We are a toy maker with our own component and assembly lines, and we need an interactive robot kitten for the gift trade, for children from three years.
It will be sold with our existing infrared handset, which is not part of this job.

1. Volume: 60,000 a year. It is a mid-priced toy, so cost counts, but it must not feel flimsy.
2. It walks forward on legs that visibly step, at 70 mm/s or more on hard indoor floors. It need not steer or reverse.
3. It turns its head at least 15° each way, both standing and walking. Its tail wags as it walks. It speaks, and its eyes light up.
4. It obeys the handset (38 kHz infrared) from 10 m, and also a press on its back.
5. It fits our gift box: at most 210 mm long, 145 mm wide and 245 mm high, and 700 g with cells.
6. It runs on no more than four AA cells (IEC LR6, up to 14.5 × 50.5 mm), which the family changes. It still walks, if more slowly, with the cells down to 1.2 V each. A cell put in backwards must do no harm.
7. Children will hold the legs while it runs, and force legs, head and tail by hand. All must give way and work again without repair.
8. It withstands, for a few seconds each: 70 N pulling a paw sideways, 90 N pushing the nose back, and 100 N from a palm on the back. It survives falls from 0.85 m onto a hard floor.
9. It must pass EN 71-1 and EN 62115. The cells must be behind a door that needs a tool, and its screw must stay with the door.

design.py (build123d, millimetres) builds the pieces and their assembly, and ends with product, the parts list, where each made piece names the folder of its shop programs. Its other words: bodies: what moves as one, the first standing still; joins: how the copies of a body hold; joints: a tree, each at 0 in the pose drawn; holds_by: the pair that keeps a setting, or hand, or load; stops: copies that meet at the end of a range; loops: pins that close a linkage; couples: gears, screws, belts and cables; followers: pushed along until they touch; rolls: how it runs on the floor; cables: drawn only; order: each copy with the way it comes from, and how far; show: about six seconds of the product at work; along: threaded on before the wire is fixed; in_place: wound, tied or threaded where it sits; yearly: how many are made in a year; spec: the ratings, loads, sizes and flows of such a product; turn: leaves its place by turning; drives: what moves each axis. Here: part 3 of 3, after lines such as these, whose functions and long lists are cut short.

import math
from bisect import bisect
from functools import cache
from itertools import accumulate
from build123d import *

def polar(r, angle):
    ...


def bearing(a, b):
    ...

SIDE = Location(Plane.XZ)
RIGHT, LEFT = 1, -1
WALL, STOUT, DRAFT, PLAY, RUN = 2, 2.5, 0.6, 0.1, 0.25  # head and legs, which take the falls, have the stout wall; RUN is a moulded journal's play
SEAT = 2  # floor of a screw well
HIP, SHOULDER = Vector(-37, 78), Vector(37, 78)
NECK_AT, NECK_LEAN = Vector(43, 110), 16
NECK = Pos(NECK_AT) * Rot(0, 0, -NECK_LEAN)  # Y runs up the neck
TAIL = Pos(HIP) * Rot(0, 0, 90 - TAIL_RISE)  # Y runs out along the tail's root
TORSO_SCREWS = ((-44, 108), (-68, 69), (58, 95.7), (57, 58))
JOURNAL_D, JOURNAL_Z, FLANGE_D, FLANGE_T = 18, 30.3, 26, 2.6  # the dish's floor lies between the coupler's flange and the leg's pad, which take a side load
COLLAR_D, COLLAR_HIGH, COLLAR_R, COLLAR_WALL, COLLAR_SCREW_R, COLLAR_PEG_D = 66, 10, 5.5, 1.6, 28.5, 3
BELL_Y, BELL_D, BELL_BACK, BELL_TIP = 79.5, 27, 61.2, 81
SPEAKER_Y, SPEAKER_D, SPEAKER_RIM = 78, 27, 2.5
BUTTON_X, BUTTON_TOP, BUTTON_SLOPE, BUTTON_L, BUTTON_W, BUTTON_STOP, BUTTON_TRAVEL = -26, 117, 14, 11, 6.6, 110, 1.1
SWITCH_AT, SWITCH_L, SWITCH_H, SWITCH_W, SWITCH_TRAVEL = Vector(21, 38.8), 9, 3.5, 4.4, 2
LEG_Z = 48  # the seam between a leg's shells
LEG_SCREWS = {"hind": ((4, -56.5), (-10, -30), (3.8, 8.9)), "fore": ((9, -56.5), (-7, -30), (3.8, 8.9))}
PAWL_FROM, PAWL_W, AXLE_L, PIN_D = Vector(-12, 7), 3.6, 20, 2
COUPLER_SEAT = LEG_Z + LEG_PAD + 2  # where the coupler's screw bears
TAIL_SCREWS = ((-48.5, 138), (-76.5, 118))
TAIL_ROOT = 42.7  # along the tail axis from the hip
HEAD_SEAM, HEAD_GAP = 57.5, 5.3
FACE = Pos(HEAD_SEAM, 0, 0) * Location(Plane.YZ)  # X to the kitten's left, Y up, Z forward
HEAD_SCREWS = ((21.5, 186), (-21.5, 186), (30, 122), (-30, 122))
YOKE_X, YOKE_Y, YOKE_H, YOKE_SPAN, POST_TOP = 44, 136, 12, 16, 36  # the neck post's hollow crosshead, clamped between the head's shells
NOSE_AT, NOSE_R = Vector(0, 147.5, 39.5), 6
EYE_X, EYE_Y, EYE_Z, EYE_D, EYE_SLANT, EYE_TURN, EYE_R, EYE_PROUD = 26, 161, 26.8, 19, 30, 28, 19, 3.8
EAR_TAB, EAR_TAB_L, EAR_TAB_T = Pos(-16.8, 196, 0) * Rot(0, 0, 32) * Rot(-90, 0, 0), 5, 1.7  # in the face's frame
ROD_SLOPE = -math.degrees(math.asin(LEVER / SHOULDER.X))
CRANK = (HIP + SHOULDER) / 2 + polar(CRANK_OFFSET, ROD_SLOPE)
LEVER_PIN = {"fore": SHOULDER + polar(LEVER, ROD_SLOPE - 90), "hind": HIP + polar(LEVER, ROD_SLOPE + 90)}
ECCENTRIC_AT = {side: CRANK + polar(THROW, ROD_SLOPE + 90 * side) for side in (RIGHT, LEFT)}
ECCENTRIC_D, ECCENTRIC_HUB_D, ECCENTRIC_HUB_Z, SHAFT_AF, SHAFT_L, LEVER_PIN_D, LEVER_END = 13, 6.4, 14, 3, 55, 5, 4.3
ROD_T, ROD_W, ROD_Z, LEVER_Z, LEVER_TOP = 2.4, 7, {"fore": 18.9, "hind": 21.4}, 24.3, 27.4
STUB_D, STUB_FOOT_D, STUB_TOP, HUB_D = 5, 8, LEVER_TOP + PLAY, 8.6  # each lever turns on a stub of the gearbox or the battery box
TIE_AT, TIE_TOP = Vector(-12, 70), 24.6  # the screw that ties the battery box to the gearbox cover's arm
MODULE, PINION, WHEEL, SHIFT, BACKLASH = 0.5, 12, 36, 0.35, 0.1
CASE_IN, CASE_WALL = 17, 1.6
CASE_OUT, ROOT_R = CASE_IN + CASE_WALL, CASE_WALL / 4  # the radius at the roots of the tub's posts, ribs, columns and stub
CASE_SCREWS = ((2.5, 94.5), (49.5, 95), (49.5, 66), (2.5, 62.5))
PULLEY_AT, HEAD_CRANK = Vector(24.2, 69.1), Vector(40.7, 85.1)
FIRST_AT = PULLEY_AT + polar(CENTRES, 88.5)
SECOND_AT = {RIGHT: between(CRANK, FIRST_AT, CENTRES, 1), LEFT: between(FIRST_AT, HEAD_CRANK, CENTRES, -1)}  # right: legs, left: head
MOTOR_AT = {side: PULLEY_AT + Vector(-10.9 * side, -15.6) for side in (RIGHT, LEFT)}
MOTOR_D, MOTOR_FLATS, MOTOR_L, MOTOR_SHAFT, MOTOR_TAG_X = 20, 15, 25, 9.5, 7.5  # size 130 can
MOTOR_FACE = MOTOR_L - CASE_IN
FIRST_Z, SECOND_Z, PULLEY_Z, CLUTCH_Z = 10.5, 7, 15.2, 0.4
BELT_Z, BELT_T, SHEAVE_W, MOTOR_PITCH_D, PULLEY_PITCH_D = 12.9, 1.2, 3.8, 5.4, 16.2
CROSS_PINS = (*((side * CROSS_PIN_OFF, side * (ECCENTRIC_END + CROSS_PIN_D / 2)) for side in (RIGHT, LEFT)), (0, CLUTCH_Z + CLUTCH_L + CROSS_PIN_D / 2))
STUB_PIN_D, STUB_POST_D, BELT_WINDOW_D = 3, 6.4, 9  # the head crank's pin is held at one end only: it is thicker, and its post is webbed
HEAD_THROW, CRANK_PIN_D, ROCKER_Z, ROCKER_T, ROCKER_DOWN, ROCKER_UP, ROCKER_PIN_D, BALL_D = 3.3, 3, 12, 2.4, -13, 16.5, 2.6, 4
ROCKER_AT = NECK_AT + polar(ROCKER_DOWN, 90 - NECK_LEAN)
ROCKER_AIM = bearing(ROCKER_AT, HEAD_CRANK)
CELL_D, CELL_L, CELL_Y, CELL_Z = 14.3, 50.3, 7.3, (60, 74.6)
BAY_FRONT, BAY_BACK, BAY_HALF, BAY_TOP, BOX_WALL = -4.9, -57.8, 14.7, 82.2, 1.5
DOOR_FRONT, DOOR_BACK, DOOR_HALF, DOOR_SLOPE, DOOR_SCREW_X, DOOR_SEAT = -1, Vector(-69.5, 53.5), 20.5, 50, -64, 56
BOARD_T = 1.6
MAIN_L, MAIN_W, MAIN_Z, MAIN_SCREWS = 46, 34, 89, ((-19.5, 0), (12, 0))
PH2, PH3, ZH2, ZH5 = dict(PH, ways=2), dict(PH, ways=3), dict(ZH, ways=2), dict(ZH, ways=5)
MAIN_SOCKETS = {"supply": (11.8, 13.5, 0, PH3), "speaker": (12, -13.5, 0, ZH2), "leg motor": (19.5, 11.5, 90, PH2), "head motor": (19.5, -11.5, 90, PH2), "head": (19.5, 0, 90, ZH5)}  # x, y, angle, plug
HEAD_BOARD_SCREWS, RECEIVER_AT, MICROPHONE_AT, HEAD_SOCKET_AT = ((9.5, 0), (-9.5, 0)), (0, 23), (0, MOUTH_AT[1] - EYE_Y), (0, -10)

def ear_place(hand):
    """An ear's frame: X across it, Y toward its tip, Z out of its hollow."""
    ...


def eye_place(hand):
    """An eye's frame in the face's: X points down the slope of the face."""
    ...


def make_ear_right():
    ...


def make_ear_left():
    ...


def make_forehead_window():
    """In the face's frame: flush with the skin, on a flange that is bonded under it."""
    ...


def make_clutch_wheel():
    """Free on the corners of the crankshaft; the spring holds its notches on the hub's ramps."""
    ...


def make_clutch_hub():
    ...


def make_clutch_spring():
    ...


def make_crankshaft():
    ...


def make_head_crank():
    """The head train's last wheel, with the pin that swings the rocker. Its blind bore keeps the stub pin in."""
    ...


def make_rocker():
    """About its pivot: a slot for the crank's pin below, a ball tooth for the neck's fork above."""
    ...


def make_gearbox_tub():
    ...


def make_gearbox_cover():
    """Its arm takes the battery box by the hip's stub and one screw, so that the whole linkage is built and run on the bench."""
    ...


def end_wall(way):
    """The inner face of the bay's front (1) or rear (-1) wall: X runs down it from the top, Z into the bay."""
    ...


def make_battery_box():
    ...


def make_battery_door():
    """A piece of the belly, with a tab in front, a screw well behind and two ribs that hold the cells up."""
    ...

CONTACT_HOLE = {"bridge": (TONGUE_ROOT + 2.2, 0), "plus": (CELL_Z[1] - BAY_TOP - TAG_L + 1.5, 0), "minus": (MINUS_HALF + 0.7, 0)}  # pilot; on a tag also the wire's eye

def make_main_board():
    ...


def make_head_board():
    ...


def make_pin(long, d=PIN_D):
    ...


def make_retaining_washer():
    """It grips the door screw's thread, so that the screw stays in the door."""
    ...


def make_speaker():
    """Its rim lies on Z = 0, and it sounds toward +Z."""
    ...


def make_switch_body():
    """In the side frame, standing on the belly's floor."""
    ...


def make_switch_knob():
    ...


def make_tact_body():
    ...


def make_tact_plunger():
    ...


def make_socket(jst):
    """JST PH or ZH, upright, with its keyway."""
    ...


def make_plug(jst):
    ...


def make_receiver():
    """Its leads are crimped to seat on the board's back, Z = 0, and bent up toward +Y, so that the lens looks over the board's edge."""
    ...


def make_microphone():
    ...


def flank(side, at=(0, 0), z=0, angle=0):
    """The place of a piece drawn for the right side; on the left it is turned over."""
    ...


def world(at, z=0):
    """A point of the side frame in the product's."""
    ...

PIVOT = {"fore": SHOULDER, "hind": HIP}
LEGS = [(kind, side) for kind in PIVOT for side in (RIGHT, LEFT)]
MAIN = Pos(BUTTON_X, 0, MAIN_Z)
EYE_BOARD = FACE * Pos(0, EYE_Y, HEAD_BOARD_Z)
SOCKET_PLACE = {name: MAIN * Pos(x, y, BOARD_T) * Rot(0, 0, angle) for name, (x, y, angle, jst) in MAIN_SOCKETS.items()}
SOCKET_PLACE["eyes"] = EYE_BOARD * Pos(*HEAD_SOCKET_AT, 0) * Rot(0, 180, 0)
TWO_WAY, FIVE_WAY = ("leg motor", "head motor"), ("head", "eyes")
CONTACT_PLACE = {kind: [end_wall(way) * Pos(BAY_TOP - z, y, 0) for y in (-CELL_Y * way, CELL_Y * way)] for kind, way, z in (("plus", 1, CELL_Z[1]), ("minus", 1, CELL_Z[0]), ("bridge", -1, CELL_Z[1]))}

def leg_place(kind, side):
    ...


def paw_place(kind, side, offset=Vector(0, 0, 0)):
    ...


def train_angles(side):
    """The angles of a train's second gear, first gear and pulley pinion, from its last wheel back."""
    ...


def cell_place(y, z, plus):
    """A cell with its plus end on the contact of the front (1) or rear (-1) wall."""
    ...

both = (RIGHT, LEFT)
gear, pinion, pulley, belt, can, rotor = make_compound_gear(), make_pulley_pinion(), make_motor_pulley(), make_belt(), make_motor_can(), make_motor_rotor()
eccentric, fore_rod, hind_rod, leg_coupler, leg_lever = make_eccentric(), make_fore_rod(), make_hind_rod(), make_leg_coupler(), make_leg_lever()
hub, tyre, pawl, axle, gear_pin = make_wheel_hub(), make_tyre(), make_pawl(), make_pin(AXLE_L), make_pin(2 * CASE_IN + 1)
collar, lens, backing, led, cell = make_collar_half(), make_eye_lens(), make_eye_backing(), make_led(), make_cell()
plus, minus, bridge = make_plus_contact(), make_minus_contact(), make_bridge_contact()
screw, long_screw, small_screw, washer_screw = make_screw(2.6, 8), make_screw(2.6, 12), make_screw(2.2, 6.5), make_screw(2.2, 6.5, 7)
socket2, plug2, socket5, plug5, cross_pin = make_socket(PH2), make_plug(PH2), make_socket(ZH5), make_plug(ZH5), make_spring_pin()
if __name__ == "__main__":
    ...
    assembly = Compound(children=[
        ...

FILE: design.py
        ear_place(RIGHT) * make_ear_right(),  # Ear right-1
        ear_place(LEFT) * make_ear_left(),  # Ear left-1
        FACE * make_forehead_window(),  # Forehead window-1
        *[FACE * eye_place(hand) * lens for hand in both],  # Eye lens
        *[FACE * eye_place(hand) * backing for hand in both],  # Eye backing
        EYE_BOARD * make_head_board(),  # Head board-1
        *[EYE_BOARD * Pos(-hand * EYE_X, 0, BOARD_T) * led for hand in both],  # Eye LED
        EYE_BOARD * Pos(*RECEIVER_AT, 0) * make_receiver(),  # Infrared receiver-1
        EYE_BOARD * Pos(*MICROPHONE_AT, BOARD_T) * make_microphone(),  # Microphone-1
        SIDE * make_gearbox_tub(),  # Gearbox tub-1
        SIDE * make_gearbox_cover(),  # Gearbox cover-1
        *[flank(RIGHT, at, -CASE_IN - 0.5) * gear_pin for at in (PULLEY_AT, FIRST_AT, *SECOND_AT.values())],  # Gear pin
        flank(RIGHT, HEAD_CRANK, -CASE_IN - 0.5) * make_pin(20, STUB_PIN_D),  # Stub pin-1
        *[flank(side, MOTOR_AT[side], MOTOR_FACE) * can for side in both],  # Motor can
        *[flank(side, MOTOR_AT[side], MOTOR_FACE) * rotor for side in both],  # Motor rotor
        *[flank(side, MOTOR_AT[side]) * pulley for side in both],  # Motor pulley
        *[flank(side, MOTOR_AT[side], BELT_Z, bearing(MOTOR_AT[side], PULLEY_AT)) * belt for side in both],  # Belt
        *[flank(side, PULLEY_AT, 0, train_angles(side)[2]) * pinion for side in both],  # Pulley pinion
        *[flank(side, FIRST_AT, FIRST_Z, train_angles(side)[1]) * gear for side in both],  # First gear
        *[flank(side, SECOND_AT[side], SECOND_Z, train_angles(side)[0]) * gear for side in both],  # Second gear
        flank(RIGHT, CRANK, CLUTCH_Z, ROD_SLOPE) * make_clutch_wheel(),  # Clutch wheel-1
        flank(RIGHT, CRANK, CLUTCH_Z, ROD_SLOPE) * make_clutch_hub(),  # Clutch hub-1
        flank(RIGHT, CRANK, -ECCENTRIC_HUB_Z) * make_clutch_spring(),  # Clutch spring-1
        flank(RIGHT, CRANK, 0, ROD_SLOPE) * make_crankshaft(),  # Crankshaft-1
        *[flank(RIGHT, CRANK, z, ROD_SLOPE) * Pos(0, y, 0) * Rot(0, 90, 0) * cross_pin for y, z in CROSS_PINS],  # Cross pin
        *[flank(side, CRANK, 0, ROD_SLOPE + 90 * side) * eccentric for side in both],  # Eccentric
        *[flank(side, ECCENTRIC_AT[side], ROD_Z["fore"], bearing(ECCENTRIC_AT[side], LEVER_PIN["fore"])) * fore_rod for side in both],  # Fore rod
        *[flank(side, ECCENTRIC_AT[side], ROD_Z["hind"], bearing(ECCENTRIC_AT[side], LEVER_PIN["hind"])) * hind_rod for side in both],  # Hind rod
        flank(RIGHT, HEAD_CRANK, 0, ROCKER_AIM) * make_head_crank(),  # Head crank-1
        flank(RIGHT, ROCKER_AT, ROCKER_Z) * make_rocker(),  # Rocker-1
        Location() * make_battery_box(),  # Battery box-1
        Location() * make_battery_door(),  # Battery door-1
        *[place * plus for place in CONTACT_PLACE["plus"]],  # Plus contact
        *[place * minus for place in CONTACT_PLACE["minus"]],  # Minus contact
        *[place * bridge for place in CONTACT_PLACE["bridge"]],  # Bridge contact
        *[cell_place(s * CELL_Y, z, row) * cell for z, row in zip(CELL_Z[::-1], (1, -1)) for s in (1, -1)],  # Cell
        MAIN * make_main_board(),  # Main board-1
        MAIN * Pos(0, 0, BOARD_T) * make_tact_body(),  # Tact switch-1
        MAIN * Pos(0, 0, BOARD_T) * make_tact_plunger(),  # Tact plunger-1
        *[SOCKET_PLACE[name] * socket2 for name in TWO_WAY],  # Two-way socket
        *[SOCKET_PLACE[name] * plug2 for name in TWO_WAY],  # Two-way plug
        SOCKET_PLACE["speaker"] * make_socket(ZH2),  # Speaker socket-1
        SOCKET_PLACE["speaker"] * make_plug(ZH2),  # Speaker plug-1
        SOCKET_PLACE["supply"] * make_socket(PH3),  # Three-way socket-1
        SOCKET_PLACE["supply"] * make_plug(PH3),  # Three-way plug-1
        *[SOCKET_PLACE[name] * socket5 for name in FIVE_WAY],  # Five-way socket
        *[SOCKET_PLACE[name] * plug5 for name in FIVE_WAY],  # Five-way plug
        Pos(BELL_BACK, 0, SPEAKER_Y) * Location(Plane.YZ) * make_speaker(),  # Speaker-1
        SIDE * Pos(SWITCH_AT) * make_switch_body(),  # Power switch-1
        SIDE * Pos(SWITCH_AT) * Pos(SWITCH_TRAVEL / 2, 0, 0) * make_switch_knob(),  # Switch knob-1
        *[flank(RIGHT, at, SEAT) * screw for at in TORSO_SCREWS],  # Torso screw
        *[leg_place(kind, side) * Pos(x, y, -side * SEAT) * Rot(90 + 90 * side, 0, 0) * screw for kind, side in LEGS for x, y in LEG_SCREWS[kind]],  # Leg screw
        *[flank(-side, PIVOT[kind], -COUPLER_SEAT) * long_screw for kind, side in LEGS],  # Coupler screw
        *[flank(side, PIVOT[kind], STUB_TOP) * washer_screw for kind, side in LEGS],  # Lever screw
        *[FACE * Pos(x, y, -SEAT) * Rot(180, 0, 0) * screw for x, y in HEAD_SCREWS],  # Head screw
        Pos(DOOR_SCREW_X, 0, DOOR_SEAT - SEAT) * Rot(180, 0, 0) * screw,  # Door screw-1
        Pos(DOOR_SCREW_X, 0, DOOR_SEAT) * make_retaining_washer(),  # Retaining washer-1
        *[flank(RIGHT, at, SEAT) * small_screw for at in TAIL_SCREWS],  # Tail screw
        *[SIDE * NECK * Rot(0, turn, 0) * Pos(-COLLAR_SCREW_R, 0, SEAT) * small_screw for turn in (0, 180)],  # Collar screw
        *[flank(RIGHT, at, CASE_OUT) * small_screw for at in CASE_SCREWS],  # Gearbox screw
        flank(RIGHT, TIE_AT, TIE_TOP) * small_screw,  # Gearbox screw-5
        *[MAIN * Pos(x, y, BOARD_T) * small_screw for x, y in MAIN_SCREWS],  # Main board screw
        *[EYE_BOARD * Pos(x, y, 0) * Rot(180, 0, 0) * small_screw for x, y in HEAD_BOARD_SCREWS],  # Head board screw
    ])


# ---------------------------------------------------------------- the product

def copies(name, *numbers):
    return [f"{name}-{n}" for n in numbers]


def made(name, material, finish, folder=None, **more):
    return {name: {"folder": folder or name.lower().replace(" ", "_"), "material": material, "finish": finish, **more}}


def bought(name, what, finish, material, grams):
    return {name: {"bought": what, "finish": finish, "material": material, "grams": grams}}


def put(names, way, travel):
    return {"put": [names] if isinstance(names, str) else names, "from": list(way), "travel": travel}


def group(name, first, *steps):
    return {"group": name, "steps": [{"put": [first] if isinstance(first, str) else first}, *steps]}


def heading(place, way):
    return list((place * Pos(way)).position - place.position)


def hinge(name, on, at, axis=(0, -1, 0), **more):
    return {"name": name, "type": "hinge", "on": on, "moves": name, "at": list(at), "axis": list(axis), **more}


def lead(colour, *corners, d=0.9, head_from=math.inf):
    """An insulated wire along this path, bent at each corner to three diameters' radius; above head_from it turns with the head."""
    path = [Vector(corner) for corner in corners]
    ways = [(b - a).normalized() for a, b in zip(path, path[1:])]
    points = [(path[0], ways[0])]
    for corner, into, out in zip(path[1:], ways, ways[1:]):
        r, turn = 3.1 * d, math.radians(into.get_angle(out) / 2)
        apex = corner + (out - into).normalized() * r * (1 / math.cos(turn) - 1), (into + out).normalized()
        points += [(corner - into * r * math.tan(turn), into), *[apex] * (turn > 0.4), (corner + out * r * math.tan(turn), out)]
    points.append((path[-1], ways[-1]))
    return {"d": d, "finish": f"{colour} plastic", "through": [["neck" if at.Z > head_from else "frame", list(at), list(way)] for at, way in points]}


def plug_end(name, way, above):
    """The last corner and the end of a lead that goes into this plug, way half pitches from its middle."""
    jst = ZH5 if name in FIVE_WAY else MAIN_SOCKETS[name][-1]
    return [tuple((SOCKET_PLACE[name] * Pos(way * jst["pitch"] / 2, 0, jst["mated"] + z)).position) for z in (above, 0)]


def motor_lead(colour, side, way):
    """From a motor's tag through the gearbox's fork, up behind it and over into the plug."""
    x, y, z = world(MOTOR_AT[side] + Vector(way * MOTOR_TAG_X, 0), -side * (CASE_IN + 3.5))
    wide, end = y + side * (3.8 + 0.6 * way), plug_end(f"{TRAIN[side]} motor", side * way, 3.9)
    up = end[0][1]
    return lead(colour, (x, y, z), (x, wide, z), (RISER_X, wide, z + 0.55 * way), (RISER_X, up, z + 0.55 * way), (RISER_X, up, 95.5), (0.4, up, end[0][2]), *end)


def cell_tag(kind, n):
    return tuple((CONTACT_PLACE[kind][n - 1] * Pos(CONTACT_HOLE[kind])).position)


def switch_pin(x):
    return tuple(world(SWITCH_AT + Vector(x, 2), -SWITCH_W / 2 - 3))


def speaker_lead(way):
    """From a speaker tag round the right of the gearbox."""
    x, z = BELL_BACK - SPEAKER_RIM - 1.4, SPEAKER_Y + 10.2 + 0.6 * way
    return lead("white", (x, 2.5 * way, z), (55.3, -20.4, z), (30, -20.4, z + 9.3), (10, -20, z + 12.6), *plug_end("speaker", -way, 7 + 0.6 * way))


def neck_lead(colour, y):
    """One of the five cores that run side by side up the neck post. A loop in the head leaves 110 of lead, so that the face can be plugged in and laid aside."""
    bends = (41, y / 2, 103), world(NECK_AT + polar(POST_TOP + 5, 90 - NECK_LEAN), -y / 2), *((x, y / 2, z) for x, z in ((22, 152), (22, 174), (52, 174)))
    return lead(colour, *plug_end("head", y, 6.8)[::-1], *bends, *plug_end("eyes", -y, 4), d=0.8, head_from=YOKE_Y)


WHITE, BLACK, NATURAL, POM = "white plastic", "black plastic", "#f1eee2 plastic", "acetal (POM)"
HAND, TRAIN = {RIGHT: "right", LEFT: "left"}, {RIGHT: "leg", LEFT: "head"}
LEG_NAMES = [f"{kind} {HAND[side]}" for kind, side in LEGS]
LEVERS = ["Leg lever-1", "Leg lever-2", "Tail coupler-1", "Leg lever-3"]
UP, DOWN, FORE, AFT, FROM_RIGHT, FROM_LEFT = (0, 0, 1), (0, 0, -1), (1, 0, 0), (-1, 0, 0), (0, -1, 0), (0, 1, 0)
LEG_SWING, TAIL_WAG, RISER_X = 13, 28, -1.85
PLUS_Z, MINUS_Z = (cell_tag(kind, 1)[2] for kind in ("plus", "minus"))
ROCKER_SWING = math.degrees(math.asin(HEAD_THROW / (HEAD_CRANK - ROCKER_AT).length))
NECK_TURN = math.degrees(math.atan(ROCKER_UP * math.sin(math.radians(ROCKER_SWING)) / ROCKER_Z))

SIDES, EAR_WAY, PIN_WAY = ((RIGHT, 1), (LEFT, 2)), heading(FACE * EAR_TAB, UP), world(polar(1, ROD_SLOPE))
MOTOR, TACT, SLIDE_SWITCH = "DC motor size 130, 6 V 1.2 W, with knurled shaft and suppression capacitors", "long-travel tact switch 6 x 6 x 5 with rubber stem, 1.3 stroke, 12 V 50 mA", "slide switch SPDT 9 x 4.4, right angle, 50 V 0.5 A"


def leg_steps(k):
    name, side = LEG_NAMES[k].capitalize(), LEGS[k][1]
    out, inward = (0, -side, 0), (0, side, 0)
    return [group(f"wheel {k + 1}", f"Wheel hub-{k + 1}", put(f"Tyre-{2 * k + 1}", FROM_RIGHT, 10), put(f"Tyre-{2 * k + 2}", FROM_LEFT, 10)),
            group(LEG_NAMES[k], f"{name} inner-1", put(copies("Paw pin", 2 * k + 1, 2 * k + 2), out, 20), put(f"@wheel {k + 1}", out, 30), put(f"Pawl-{k + 1}", out, 20),
                  put(f"{name} outer-1", out, 25), put(copies("Leg screw", 3 * k + 1, 3 * k + 2, 3 * k + 3), inward, 25))]


def leg_mounting(k):
    side = LEGS[k][1]
    return [put(f"Leg coupler-{k + 1}", (0, side, 0), 45), put(f"@{LEG_NAMES[k]}", (0, -side, 0), 20), put(f"Coupler screw-{k + 1}", (0, side, 0), 45)]


def lever_mounting(k):
    out = (0, -LEGS[k][1], 0)
    return [put(LEVERS[k], out, 25), put(f"Lever screw-{k + 1}", out, 15)]


def train_steps(side, n):
    return [group(f"{TRAIN[side]} motor", [f"Motor can-{n}", f"Motor rotor-{n}"], put(f"Motor pulley-{n}", (0, -side, 0), 12)),
            group(f"{HAND[side]} rods", f"Eccentric-{n}", put(f"Hind rod-{n}", (0, side, 0), 20), put(f"Fore rod-{n}", (0, side, 0), 20))]


product = {
    "name": "Interactive robot kitten",
    "yearly": 60000,
    "pieces": {
        **{name: piece for shell in ("Torso left", "Torso right", "Back button", "Tail right", "Tail left", "Ear left", "Battery box", "Battery door",
                                     *(f"{leg.capitalize()} {face}" for leg in LEG_NAMES for face in ("outer", "inner"))) for name, piece in made(shell, "ABS", WHITE).items()},
        **made("Head rear", "ABS", BLACK), **made("Head face", "ABS", BLACK), **made("Ear right", "ABS", BLACK),
        **made("Collar half", "ABS", "#6aa9e9 plastic"), **made("Bell", "ABS", "#7560cf plastic"), **made("Forehead window", "PC", "#5b9bd5 plastic"),
        **made("Eye lens", "PC", "clear"), **made("Eye backing", "ABS", "chrome"),
        **made("Wheel hub", POM, BLACK), **made("Tyre", "TPE", "black rubber"), **made("Pawl", "PA6", BLACK),
        **made("Leg coupler", POM, NATURAL), **made("Leg lever", POM, NATURAL), **made("Tail coupler", POM, NATURAL),
        **made("Tail shaft", "PA6", NATURAL), **made("Tail arm", "PA6", NATURAL), **made("Neck post", POM, NATURAL), **made("Neck fork", POM, NATURAL),
        **made("Gearbox tub", "ABS", "grey plastic"), **made("Gearbox cover", "ABS", "grey plastic"),
        **made("Motor pulley", POM, NATURAL), **made("Pulley pinion", POM, NATURAL), **made("First gear", POM, NATURAL, "compound_gear"), **made("Second gear", POM, NATURAL, "compound_gear"),
        **made("Clutch wheel", POM, NATURAL), **made("Clutch hub", "PA6", NATURAL), **made("Clutch spring", "spring steel", "steel"), **made("Crankshaft", "mild steel S235", "zinc steel"),
        **made("Eccentric", POM, NATURAL), **made("Fore rod", "PA6", NATURAL), **made("Hind rod", "PA6", NATURAL), **made("Head crank", POM, NATURAL), **made("Rocker", "PA6", NATURAL),
        **made("Plus contact", "spring steel", "nickel"), **made("Minus contact", "spring steel", "nickel", flexible=True), **made("Bridge contact", "spring steel", "nickel", flexible=True),
        **made("Main board", "FR4", "green"), **made("Head board", "FR4", "green"),
        **{f"{use} screw": {"bought": "TAPPING 2.6x8"} for use in ("Torso", "Leg", "Head", "Door")}, "Coupler screw": {"bought": "TAPPING 2.6x12"},
        **{f"{use} screw": {"bought": "TAPPING 2.2x6.5"} for use in ("Tail", "Collar", "Gearbox", "Main board", "Head board")},
        "Lever screw": {"bought": "washer-head tapping screw 2.2 x 6.5, head 7", "finish": "zinc steel", "material": "steel", "grams": 0.4,
                        "threads": [{"male": True, "d": 2.2, "pitch": -0.8, "from": [0, 0, 0], "to": [0, 0, -6.5]}]},
        "Paw pin": {"bought": "ISO2338 2x20"}, "Gear pin": {"bought": "ISO2338 2x35"}, "Cell": {"bought": "CELL AA", "grams": 23}, "Eye LED": {"bought": "LED 5"},
        **bought("Motor can", MOTOR, "zinc steel", "steel", 11), **bought("Motor rotor", MOTOR, "steel", "steel", 6),
        **bought("Stub pin", "grooved pin ISO 8745 3 x 20, knurled over half its length", "steel", "steel", 1.1),  # its ridges stand 0.1 over the pin and bite into the tub; drawn plain
        **bought("Belt", "square drive belt 1.2 x 65", "black rubber", "rubber", 0.12),  # drawn as fitted, stretched 13 %
        **bought("Cross pin", "spring pin ISO 8752 1 x 5", "steel", "steel", 0.02), **bought("Retaining washer", "nylon retaining washer 5 x 0.5 for a 2.6 screw", NATURAL, "PA6", 0.01),
        **bought("Speaker", "speaker 27 mm, 8 ohm 0.25 W", "zinc steel", "steel", 5),
        **bought("Power switch", SLIDE_SWITCH, "steel", "steel", 0.4), **bought("Switch knob", SLIDE_SWITCH, BLACK, "PA6", 0.05),
        **bought("Tact switch", TACT, BLACK, "PA6", 0.2), **bought("Tact plunger", TACT, BLACK, "PA6", 0.04),
        **bought("Infrared receiver", "infrared receiver TSOP38238, 38 kHz 3.3 V, leads formed", BLACK, "epoxy", 0.25), **bought("Microphone", "electret microphone 6 x 2.7, 3 V", "aluminium", "aluminium", 0.2),
        **bought("Two-way socket", "JST PH header B2B-PH-K, 2 A", WHITE, "PA6", 0.12), **bought("Two-way plug", "JST PH plug PHR-2, 2 A", WHITE, "PA6", 0.12),
        **bought("Speaker socket", "JST ZH header B2B-ZR, 1 A", WHITE, "PA6", 0.07), **bought("Speaker plug", "JST ZH plug ZHR-2, 1 A", WHITE, "PA6", 0.05),
        **bought("Three-way socket", "JST PH header B3B-PH-K, 2 A", WHITE, "PA6", 0.16), **bought("Three-way plug", "JST PH plug PHR-3, 2 A", WHITE, "PA6", 0.16),
        **bought("Five-way socket", "JST ZH header B5B-ZR, 1 A", WHITE, "PA6", 0.15), **bought("Five-way plug", "JST ZH plug ZHR-5, 1 A", WHITE, "PA6", 0.1),
    },
    "bodies": {
        "frame": ["Torso left-1", "Torso right-1"],
        **{leg: [f"{leg.capitalize()} outer-1", f"{leg.capitalize()} inner-1", f"Leg coupler-{k + 1}", LEVERS[k], f"Coupler screw-{k + 1}", *copies("Leg screw", 3 * k + 1, 3 * k + 2, 3 * k + 3),
                 *copies("Paw pin", 2 * k + 1, 2 * k + 2)] for k, leg in enumerate(LEG_NAMES)},
        **{f"{leg} wheel": [f"Wheel hub-{k + 1}", *copies("Tyre", 2 * k + 1, 2 * k + 2)] for k, leg in enumerate(LEG_NAMES)},
        **{f"{leg} pawl": [f"Pawl-{k + 1}"] for k, leg in enumerate(LEG_NAMES)},
        **{f"{kind} {HAND[side]} rod": [f"{kind.capitalize()} rod-{n}"] for kind in PIVOT for side, n in SIDES},
        "tail": ["Tail right-1", "Tail left-1", "Tail shaft-1", "Tail arm-1", *copies("Tail screw", 1, 2)],
        "neck": ["Neck post-1", "Neck fork-1", "Head rear-1", "Head face-1", "Ear right-1", "Ear left-1", "Forehead window-1", "Head board-1", "Infrared receiver-1", "Microphone-1", "Five-way socket-2", "Five-way plug-2",
                 *(f"{name}-{n}" for name in ("Eye lens", "Eye backing", "Eye LED", "Head board screw") for n in (1, 2)), *copies("Head screw", 1, 2, 3, 4)],
        "gait": ["Crankshaft-1", "Clutch hub-1", "Clutch wheel-1", "Clutch spring-1", *copies("Eccentric", 1, 2), *copies("Cross pin", 1, 2, 3)],
        "look": ["Head crank-1"], "rocker": ["Rocker-1"],
        **{f"{TRAIN[side]} {stage}": [f"{name}-{n}" for name in names] for side, n in SIDES
           for stage, names in (("second gear", ["Second gear"]), ("first gear", ["First gear"]), ("pulley", ["Pulley pinion"]), ("rotor", ["Motor rotor", "Motor pulley"]))},
        "button": ["Back button-1", "Tact plunger-1"], "switch": ["Switch knob-1"],
    },
    "joins": [
        *([pin, "Gearbox tub-1", "press"] for pin in (*copies("Gear pin", 1, 2, 3, 4), "Stub pin-1")),
        *([f"Motor pulley-{n}", f"Motor rotor-{n}", "press"] for n in (1, 2)),
        *([hub, "Crankshaft-1", "press"] for hub in ("Eccentric-1", "Eccentric-2", "Clutch hub-1", *copies("Cross pin", 1, 2, 3))),
        ["Neck fork-1", "Neck post-1", "snap"], ["Tail arm-1", "Tail shaft-1", "snap"], ["Back button-1", "Tact plunger-1", "rests"],
        *([f"Tyre-{n}", f"Wheel hub-{(n + 1) // 2}", "press"] for n in range(1, 9)),
        *([strip, "Battery box-1", "press"] for kind in CONTACT_PLACE for strip in copies(f"{kind.capitalize()} contact", 1, 2)),
        *([f"{ways} plug-{n}", f"{ways} socket-{n}", "press"] for ways, count in (("Two-way", 2), ("Speaker", 1), ("Three-way", 1), ("Five-way", 2)) for n in range(1, count + 1)),
        *([part, "Main board-1", "solder"] for part in ("Tact switch-1", "Five-way socket-1", "Three-way socket-1", "Speaker socket-1", *copies("Two-way socket", 1, 2))),
        *([part, "Head board-1", "solder"] for part in ("Eye LED-1", "Eye LED-2", "Infrared receiver-1", "Microphone-1", "Five-way socket-2")),
        ["Ear right-1", "Head rear-1", "glue"], ["Ear left-1", "Head rear-1", "glue"], ["Forehead window-1", "Head face-1", "glue"],
    ],
    "joints": [
        hinge("gait", "frame", world(CRANK)), hinge("look", "frame", world(HEAD_CRANK)), hinge("rocker", "frame", world(ROCKER_AT, ROCKER_Z), range=[-ROCKER_SWING - 0.2, ROCKER_SWING + 0.2]),
        # A leg's range is what its rod gives; forced out of its detent, it turns on to the ears' stops, and the next stride picks it up again
        *(hinge(leg, "frame", world(PIVOT[kind], side * JOURNAL_Z), range=[-LEG_SWING, LEG_SWING]) for leg, (kind, side) in zip(LEG_NAMES, LEGS)),
        *(hinge(f"{leg} rod", "gait", world(ECCENTRIC_AT[side], side * ROD_Z[kind])) for leg, (kind, side) in zip(LEG_NAMES, LEGS)),
        *(hinge(f"{leg} wheel", leg, paw_place(*where).position, FROM_LEFT) for leg, where in zip(LEG_NAMES, LEGS)),
        # A pawl's range is its working lift; in an upturned toy it falls on to a screw boss
        *(hinge(f"{leg} pawl", leg, paw_place(*where, PAWL_FROM).position, range=[-2, 6]) for leg, where in zip(LEG_NAMES, LEGS)),
        # The neck's range is what its crank gives; forced out of its detent, it turns on to the lug's stops
        hinge("neck", "frame", world(NECK_AT), heading(SIDE * NECK, (0, 1, 0)), range=[-NECK_TURN - 0.3, NECK_TURN + 0.3]), hinge("tail", "frame", (SIDE * TAIL * Pos(0, TAIL_ROOT, 0)).position, heading(SIDE * TAIL, (0, 1, 0)), range=[-TAIL_WAG, TAIL_WAG]),
        *(hinge(f"{TRAIN[side]} {stage}", "frame", world(at, side * z)) for side, n in SIDES
          for stage, at, z in (("second gear", SECOND_AT[side], SECOND_Z), ("first gear", FIRST_AT, FIRST_Z), ("pulley", PULLEY_AT, BELT_Z), ("rotor", MOTOR_AT[side], MOTOR_FACE))),
        {"name": "button", "type": "slide", "on": "frame", "moves": "button", "at": [BUTTON_X, 0, BUTTON_STOP], "axis": list(DOWN), "range": [0, BUTTON_TRAVEL], "holds_by": ["Tact switch-1", "Tact plunger-1"]},
        {"name": "switch", "type": "slide", "on": "frame", "moves": "switch", "at": world(SWITCH_AT), "axis": list(FORE), "range": [-SWITCH_TRAVEL, 0], "holds_by": ["Power switch-1", "Switch knob-1"]},
    ],
    "stops": [
        {"joint": "button", "at": 0, "between": ["Tact plunger-1", "Tact switch-1"]}, {"joint": "button", "at": BUTTON_TRAVEL, "between": ["Back button-1", "Main board-1"]},
        *({"joint": "switch", "at": end, "between": ["Switch knob-1", "Power switch-1"]} for end in (-SWITCH_TRAVEL, 0)),
    ],
    "loops": [
        *({"between": [f"{leg} rod", leg], "at": world(LEVER_PIN[kind], side * (LEVER_Z - 2)), "axis": list(FROM_RIGHT)} for leg, (kind, side) in zip(LEG_NAMES, LEGS)),
        {"between": ["rocker", "look"], "type": "slot", "at": world(HEAD_CRANK + polar(HEAD_THROW, ROCKER_AIM), ROCKER_Z), "axis": list(FROM_RIGHT), "along": world(polar(1, ROCKER_AIM))},
    ],
    "couples": [
        *(couple for side, n in SIDES for couple in (
            {"follows": f"{TRAIN[side]} second gear", "drive": "gait" if side == RIGHT else "look", "ratio": -WHEEL / PINION, "between": [f"Second gear-{n}", "Clutch wheel-1" if side == RIGHT else "Head crank-1"]},
            {"follows": f"{TRAIN[side]} first gear", "drive": f"{TRAIN[side]} second gear", "ratio": -WHEEL / PINION, "between": [f"First gear-{n}", f"Second gear-{n}"]},
            {"follows": f"{TRAIN[side]} pulley", "drive": f"{TRAIN[side]} first gear", "ratio": -WHEEL / PINION, "between": [f"Pulley pinion-{n}", f"First gear-{n}"]},
            {"follows": f"{TRAIN[side]} rotor", "drive": f"{TRAIN[side]} pulley", "between": [f"Motor pulley-{n}", f"Pulley pinion-{n}"], "belt": f"Belt-{n}"})),
        {"follows": "neck", "drive": "rocker", "ratio": -NECK_TURN / ROCKER_SWING, "between": ["Neck fork-1", "Rocker-1"]},
        {"follows": "tail", "drive": "hind right", "ratio": -TAIL_WAG / LEG_SWING, "between": ["Tail arm-1", "Tail coupler-1"]},
    ],
    "followers": [{"joint": f"{leg} pawl", "between": [f"Pawl-{k + 1}", f"Wheel hub-{k + 1}"], "toward": -1} for k, leg in enumerate(LEG_NAMES)],
    "rolls": {"along": list(FORE), "wheels": [[f"{leg} wheel", *copies("Tyre", 2 * k + 1, 2 * k + 2)] for k, leg in enumerate(LEG_NAMES)]},
    # A motor gives 1.5 mN m at 8,000 rpm and 2.9 at stall; 81:1 passes 65 % of it. The legs' clutch slips at 0.09 N m, which takes 0.47 A:
    # the cells give that down to 1.05 V each. The head's peak is its stall; the neck's detent lets go before it.
    "drives": [{"joint": joint, "by": [f"Motor can-{n}", f"Motor rotor-{n}"], "rated": 0.08, "peak": peak, "speed": 600} for joint, n, peak in (("gait", 1, 0.09), ("look", 2, 0.15))],
    # Rails: 6 V, 1.7 A at most, from four AA cells through a polarity guard, a main transistor and a 1.1 A resettable fuse; 3.3 V, 0.25 A from the main board's regulator.
    # The slide switch is the stop: it works the main transistor's gate, which cuts everything.
    # Leg motor and head motor, 0.8 A each at stall: a 5 A transistor switch each on the main board, by their own pairs of leads and plugs.
    # Each switch has a 0.1 ohm shunt on an analogue pin of the controller, which cuts a motor that draws over 0.42 A for a second. The fuse is for short circuits.
    # Speaker: a third transistor, by its pair and a smaller plug. Eye LEDs, infrared receiver and microphone: controller pins, by five cores through the neck. No brakes, encoders or fans.
    "cables": [
        lead("red", cell_tag("plus", 1), (RISER_X, CELL_Y, PLUS_Z), (RISER_X, CELL_Y, 104.4), *plug_end("supply", 0, 5.8)),
        lead("green", cell_tag("minus", 1), (RISER_X + 0.2, CELL_Y, MINUS_Z), (RISER_X + 0.2, CELL_Y, 55), (RISER_X, -CELL_Y, 78), (RISER_X, -CELL_Y, PLUS_Z), cell_tag("plus", 2)),  # links the two pairs of cells
        lead("black", cell_tag("minus", 2), (RISER_X, -CELL_Y, MINUS_Z), (RISER_X + 0.7, -CELL_Y, 55), (RISER_X + 0.7, 5.4, 78), (RISER_X, 5.4, 104.4), *plug_end("supply", -2, 5.8)),
        lead("black", cell_tag("minus", 2), (RISER_X, -CELL_Y, MINUS_Z), (RISER_X + 1, 3, 43), (4, 8, 42.6), (SWITCH_AT.X - 2, 8, 42.6), switch_pin(-2)),
        lead("orange", switch_pin(0), (SWITCH_AT.X, 9.2, 42.6), (3.4, 9.2, 42.8), (RISER_X + 0.7, 9.2, 47), (RISER_X + 0.7, 9.2, 104.4), *plug_end("supply", 2, 5.8)),
        *(motor_lead(colour, side, way) for side in HAND for colour, way in (("yellow", 1), ("blue", -1))), speaker_lead(1), speaker_lead(-1),
        *(neck_lead(colour, 2 * k - 4) for k, colour in enumerate(("green", "yellow", "white", "black", "red"))),
        lead("red", *((-29, y, z) for y, z in ((BAY_HALF - PLAY, 56), (BAY_HALF - PLAY, BAY_TOP - 0.2), (PLAY - BAY_HALF, BAY_TOP - 0.2), (PLAY - BAY_HALF, 52.4), (0, 52.4))), d=0.2),
    ],
    "order": [
        *(step for k in range(4) for step in leg_steps(k)), *(step for side, n in SIDES for step in train_steps(side, n)),
        group("crankshaft", "Crankshaft-1", put("Cross pin-3", PIN_WAY, 10), *(put(name, FROM_LEFT, 40) for name in ("Clutch hub-1", "Clutch wheel-1", "Clutch spring-1"))),
        group("neck post", "Neck post-1", put("Neck fork-1", heading(SIDE * NECK, (0, -1, 0)), 12)),  # the neck's lead is threaded through it, small plug first
        # The head's belt lies under its motor, so it goes on in the open, in a nest that spaces motor and pulley; all three enter the tub together.
        group("head drive", "@head motor", put("Pulley pinion-2", FROM_LEFT, 30), {"put": ["Belt-2"], "in_place": "wound"}),
        group("main board", "Main board-1", put(["Tact switch-1", "Tact plunger-1"], UP, 10), put([*copies("Two-way socket", 1, 2), "Speaker socket-1", "Three-way socket-1", "Five-way socket-1"], UP, 10)),
        group("battery box", "Battery box-1", put(copies("Plus contact", 1, 2), heading(end_wall(1), FORE), 50), put(copies("Minus contact", 1, 2), heading(end_wall(1), FORE), 35),
              put(copies("Bridge contact", 1, 2), heading(end_wall(-1), FORE), 45), put("@main board", UP, 15), put(copies("Main board screw", 1, 2), UP, 15)),
        group("cover", "@battery box", put("Gearbox cover-1", FROM_RIGHT, 20), put("Gearbox screw-5", FROM_RIGHT, 15)),
        # Each eccentric is pressed flush on the bench, with an anvil under the shaft's other end. All rods and levers go on in the open, and the chassis is run before it is cased.
        group("chassis", "Gearbox tub-1", put([*copies("Gear pin", 1, 2, 3, 4), "Stub pin-1"], FROM_RIGHT, 45), put("@head drive", FROM_RIGHT, 45),
              put("First gear-2", FROM_RIGHT, 45), put("Second gear-2", FROM_RIGHT, 45), put("Head crank-1", FROM_RIGHT, 45),
              put("@crankshaft", FROM_RIGHT, 60), put("@left rods", FROM_LEFT, 25), put("Cross pin-2", PIN_WAY, 10),
              *(put(name, FROM_RIGHT, 50) for name in ("Second gear-1", "First gear-1", "@leg motor", "Pulley pinion-1")),
              {"put": ["Belt-1"], "in_place": "wound"}, put("Rocker-1", FROM_RIGHT, 20), put("@cover", FROM_RIGHT, 60), put(copies("Gearbox screw", 1, 2, 3, 4), FROM_RIGHT, 15),
              put("@right rods", FROM_RIGHT, 25), put("Cross pin-1", PIN_WAY, 10), *(step for k in range(4) for step in lever_mounting(k))),
        group("tail", "Tail left-1", put("Tail shaft-1", FROM_RIGHT, 15), put("Tail right-1", FROM_RIGHT, 30), put(copies("Tail screw", 1, 2), FROM_RIGHT, 15),
              put("Tail arm-1", heading(SIDE * TAIL, (0, -1, 0)), 10)),
        group("right side", "Torso right-1", *leg_mounting(0), *leg_mounting(2)),
        {"put": ["Torso left-1"]}, *leg_mounting(1), *leg_mounting(3),
        # The couplers' jaws enter the levers at any angle between the legs' stops; each leg is then swung until it clicks.
        *(put(names, FROM_RIGHT, 70) for names in (["Power switch-1", "Switch knob-1"], "@neck post", "@tail", "@chassis", "Speaker-1", "Bell-1")),
        *({"put": [plug], "path": [[0, 0, 5], [0, -50, 0]]} for plug in ("Three-way plug-1", "Two-way plug-1", "Five-way plug-1", "Two-way plug-2", "Speaker plug-1")),
        {"put": ["Back button-1"], "path": [[0, -7, 0], [0, 0, 35]]}, put("@right side", FROM_RIGHT, 50), put(copies("Torso screw", 1, 2, 3, 4), FROM_RIGHT, 75),
        {"put": ["Head rear-1"], "path": [[-28, 0, 0], [0, 0, 60]]},
        group("head board", "Head board-1", put([*copies("Eye LED", 1, 2), "Microphone-1"], FORE, 12), put(["Five-way socket-2", "Infrared receiver-1"], AFT, 10)),
        group("face", "Head face-1", put("Forehead window-1", AFT, 35), put(copies("Eye lens", 1, 2), AFT, 40), put(copies("Eye backing", 1, 2), AFT, 40), put("@head board", AFT, 30),
              put(copies("Head board screw", 1, 2), AFT, 25), put("Five-way plug-2", AFT, 15)),  # the face lies beside the neck, on the lead's loop
        put("@face", FORE, 40), put(copies("Head screw", 1, 2, 3, 4), AFT, 60),
        *(put(f"Ear {HAND[side]}-1", (0, side * EAR_WAY[1], EAR_WAY[2]), 30) for side in HAND),
        put("Collar half-2", FROM_LEFT, 60), put("Collar half-1", FROM_RIGHT, 60), put("Collar screw-1", FROM_RIGHT, 40), put("Collar screw-2", FROM_LEFT, 40),
        *(put(name, DOWN, 50) for name in copies("Cell", 1, 2, 3, 4)),  # each is tilted in, one end first
        group("door", "Battery door-1", put("Retaining washer-1", UP, 8)),  # the screw already hangs in its washer when the door goes on
        {"put": ["@door"], "turn": {"at": [DOOR_FRONT, 0, 40], "axis": list(FROM_RIGHT), "angle": 15}, "path": [[-3, 0, -1], [0, 0, -12]]}, put("Door screw-1", DOWN, 20),
    ],
    "show": [
        {"move": {"button": BUTTON_TRAVEL}, "seconds": 0.2}, {"move": {"button": 0}, "light": True, "seconds": 0.3},
        {"move": {"look": 360}, "seconds": 1.5, "steady": True},
        {"move": {"gait": 1080, "roll": 174}, "seconds": 3, "steady": True},
        {"move": {"gait": 1440, "look": 720, "roll": 232}, "seconds": 1.2, "steady": True},
    ],
    "spec": {"size": [190, 130, 220], "grams": 590, "volts": 6, "watts": 4,
             # A child's abuse, for seconds only: a paw pulled sideways, the head pushed back, a palm on the button
             "loads": [{"on": "Hind right inner-1", "newtons": 70, "way": list(FROM_RIGHT), "at": [HIP.X, 10 - LEG_Z, 12]},
                       {"on": "Head face-1", "newtons": 90, "way": list(AFT), "at": [HEAD_SEAM + NOSE_AT.Z + NOSE_R, 0, NOSE_AT.Y]},
                       {"on": "Back button-1", "newtons": 100, "way": list(DOWN), "at": [BUTTON_X, 0, BUTTON_TOP]}]},
}
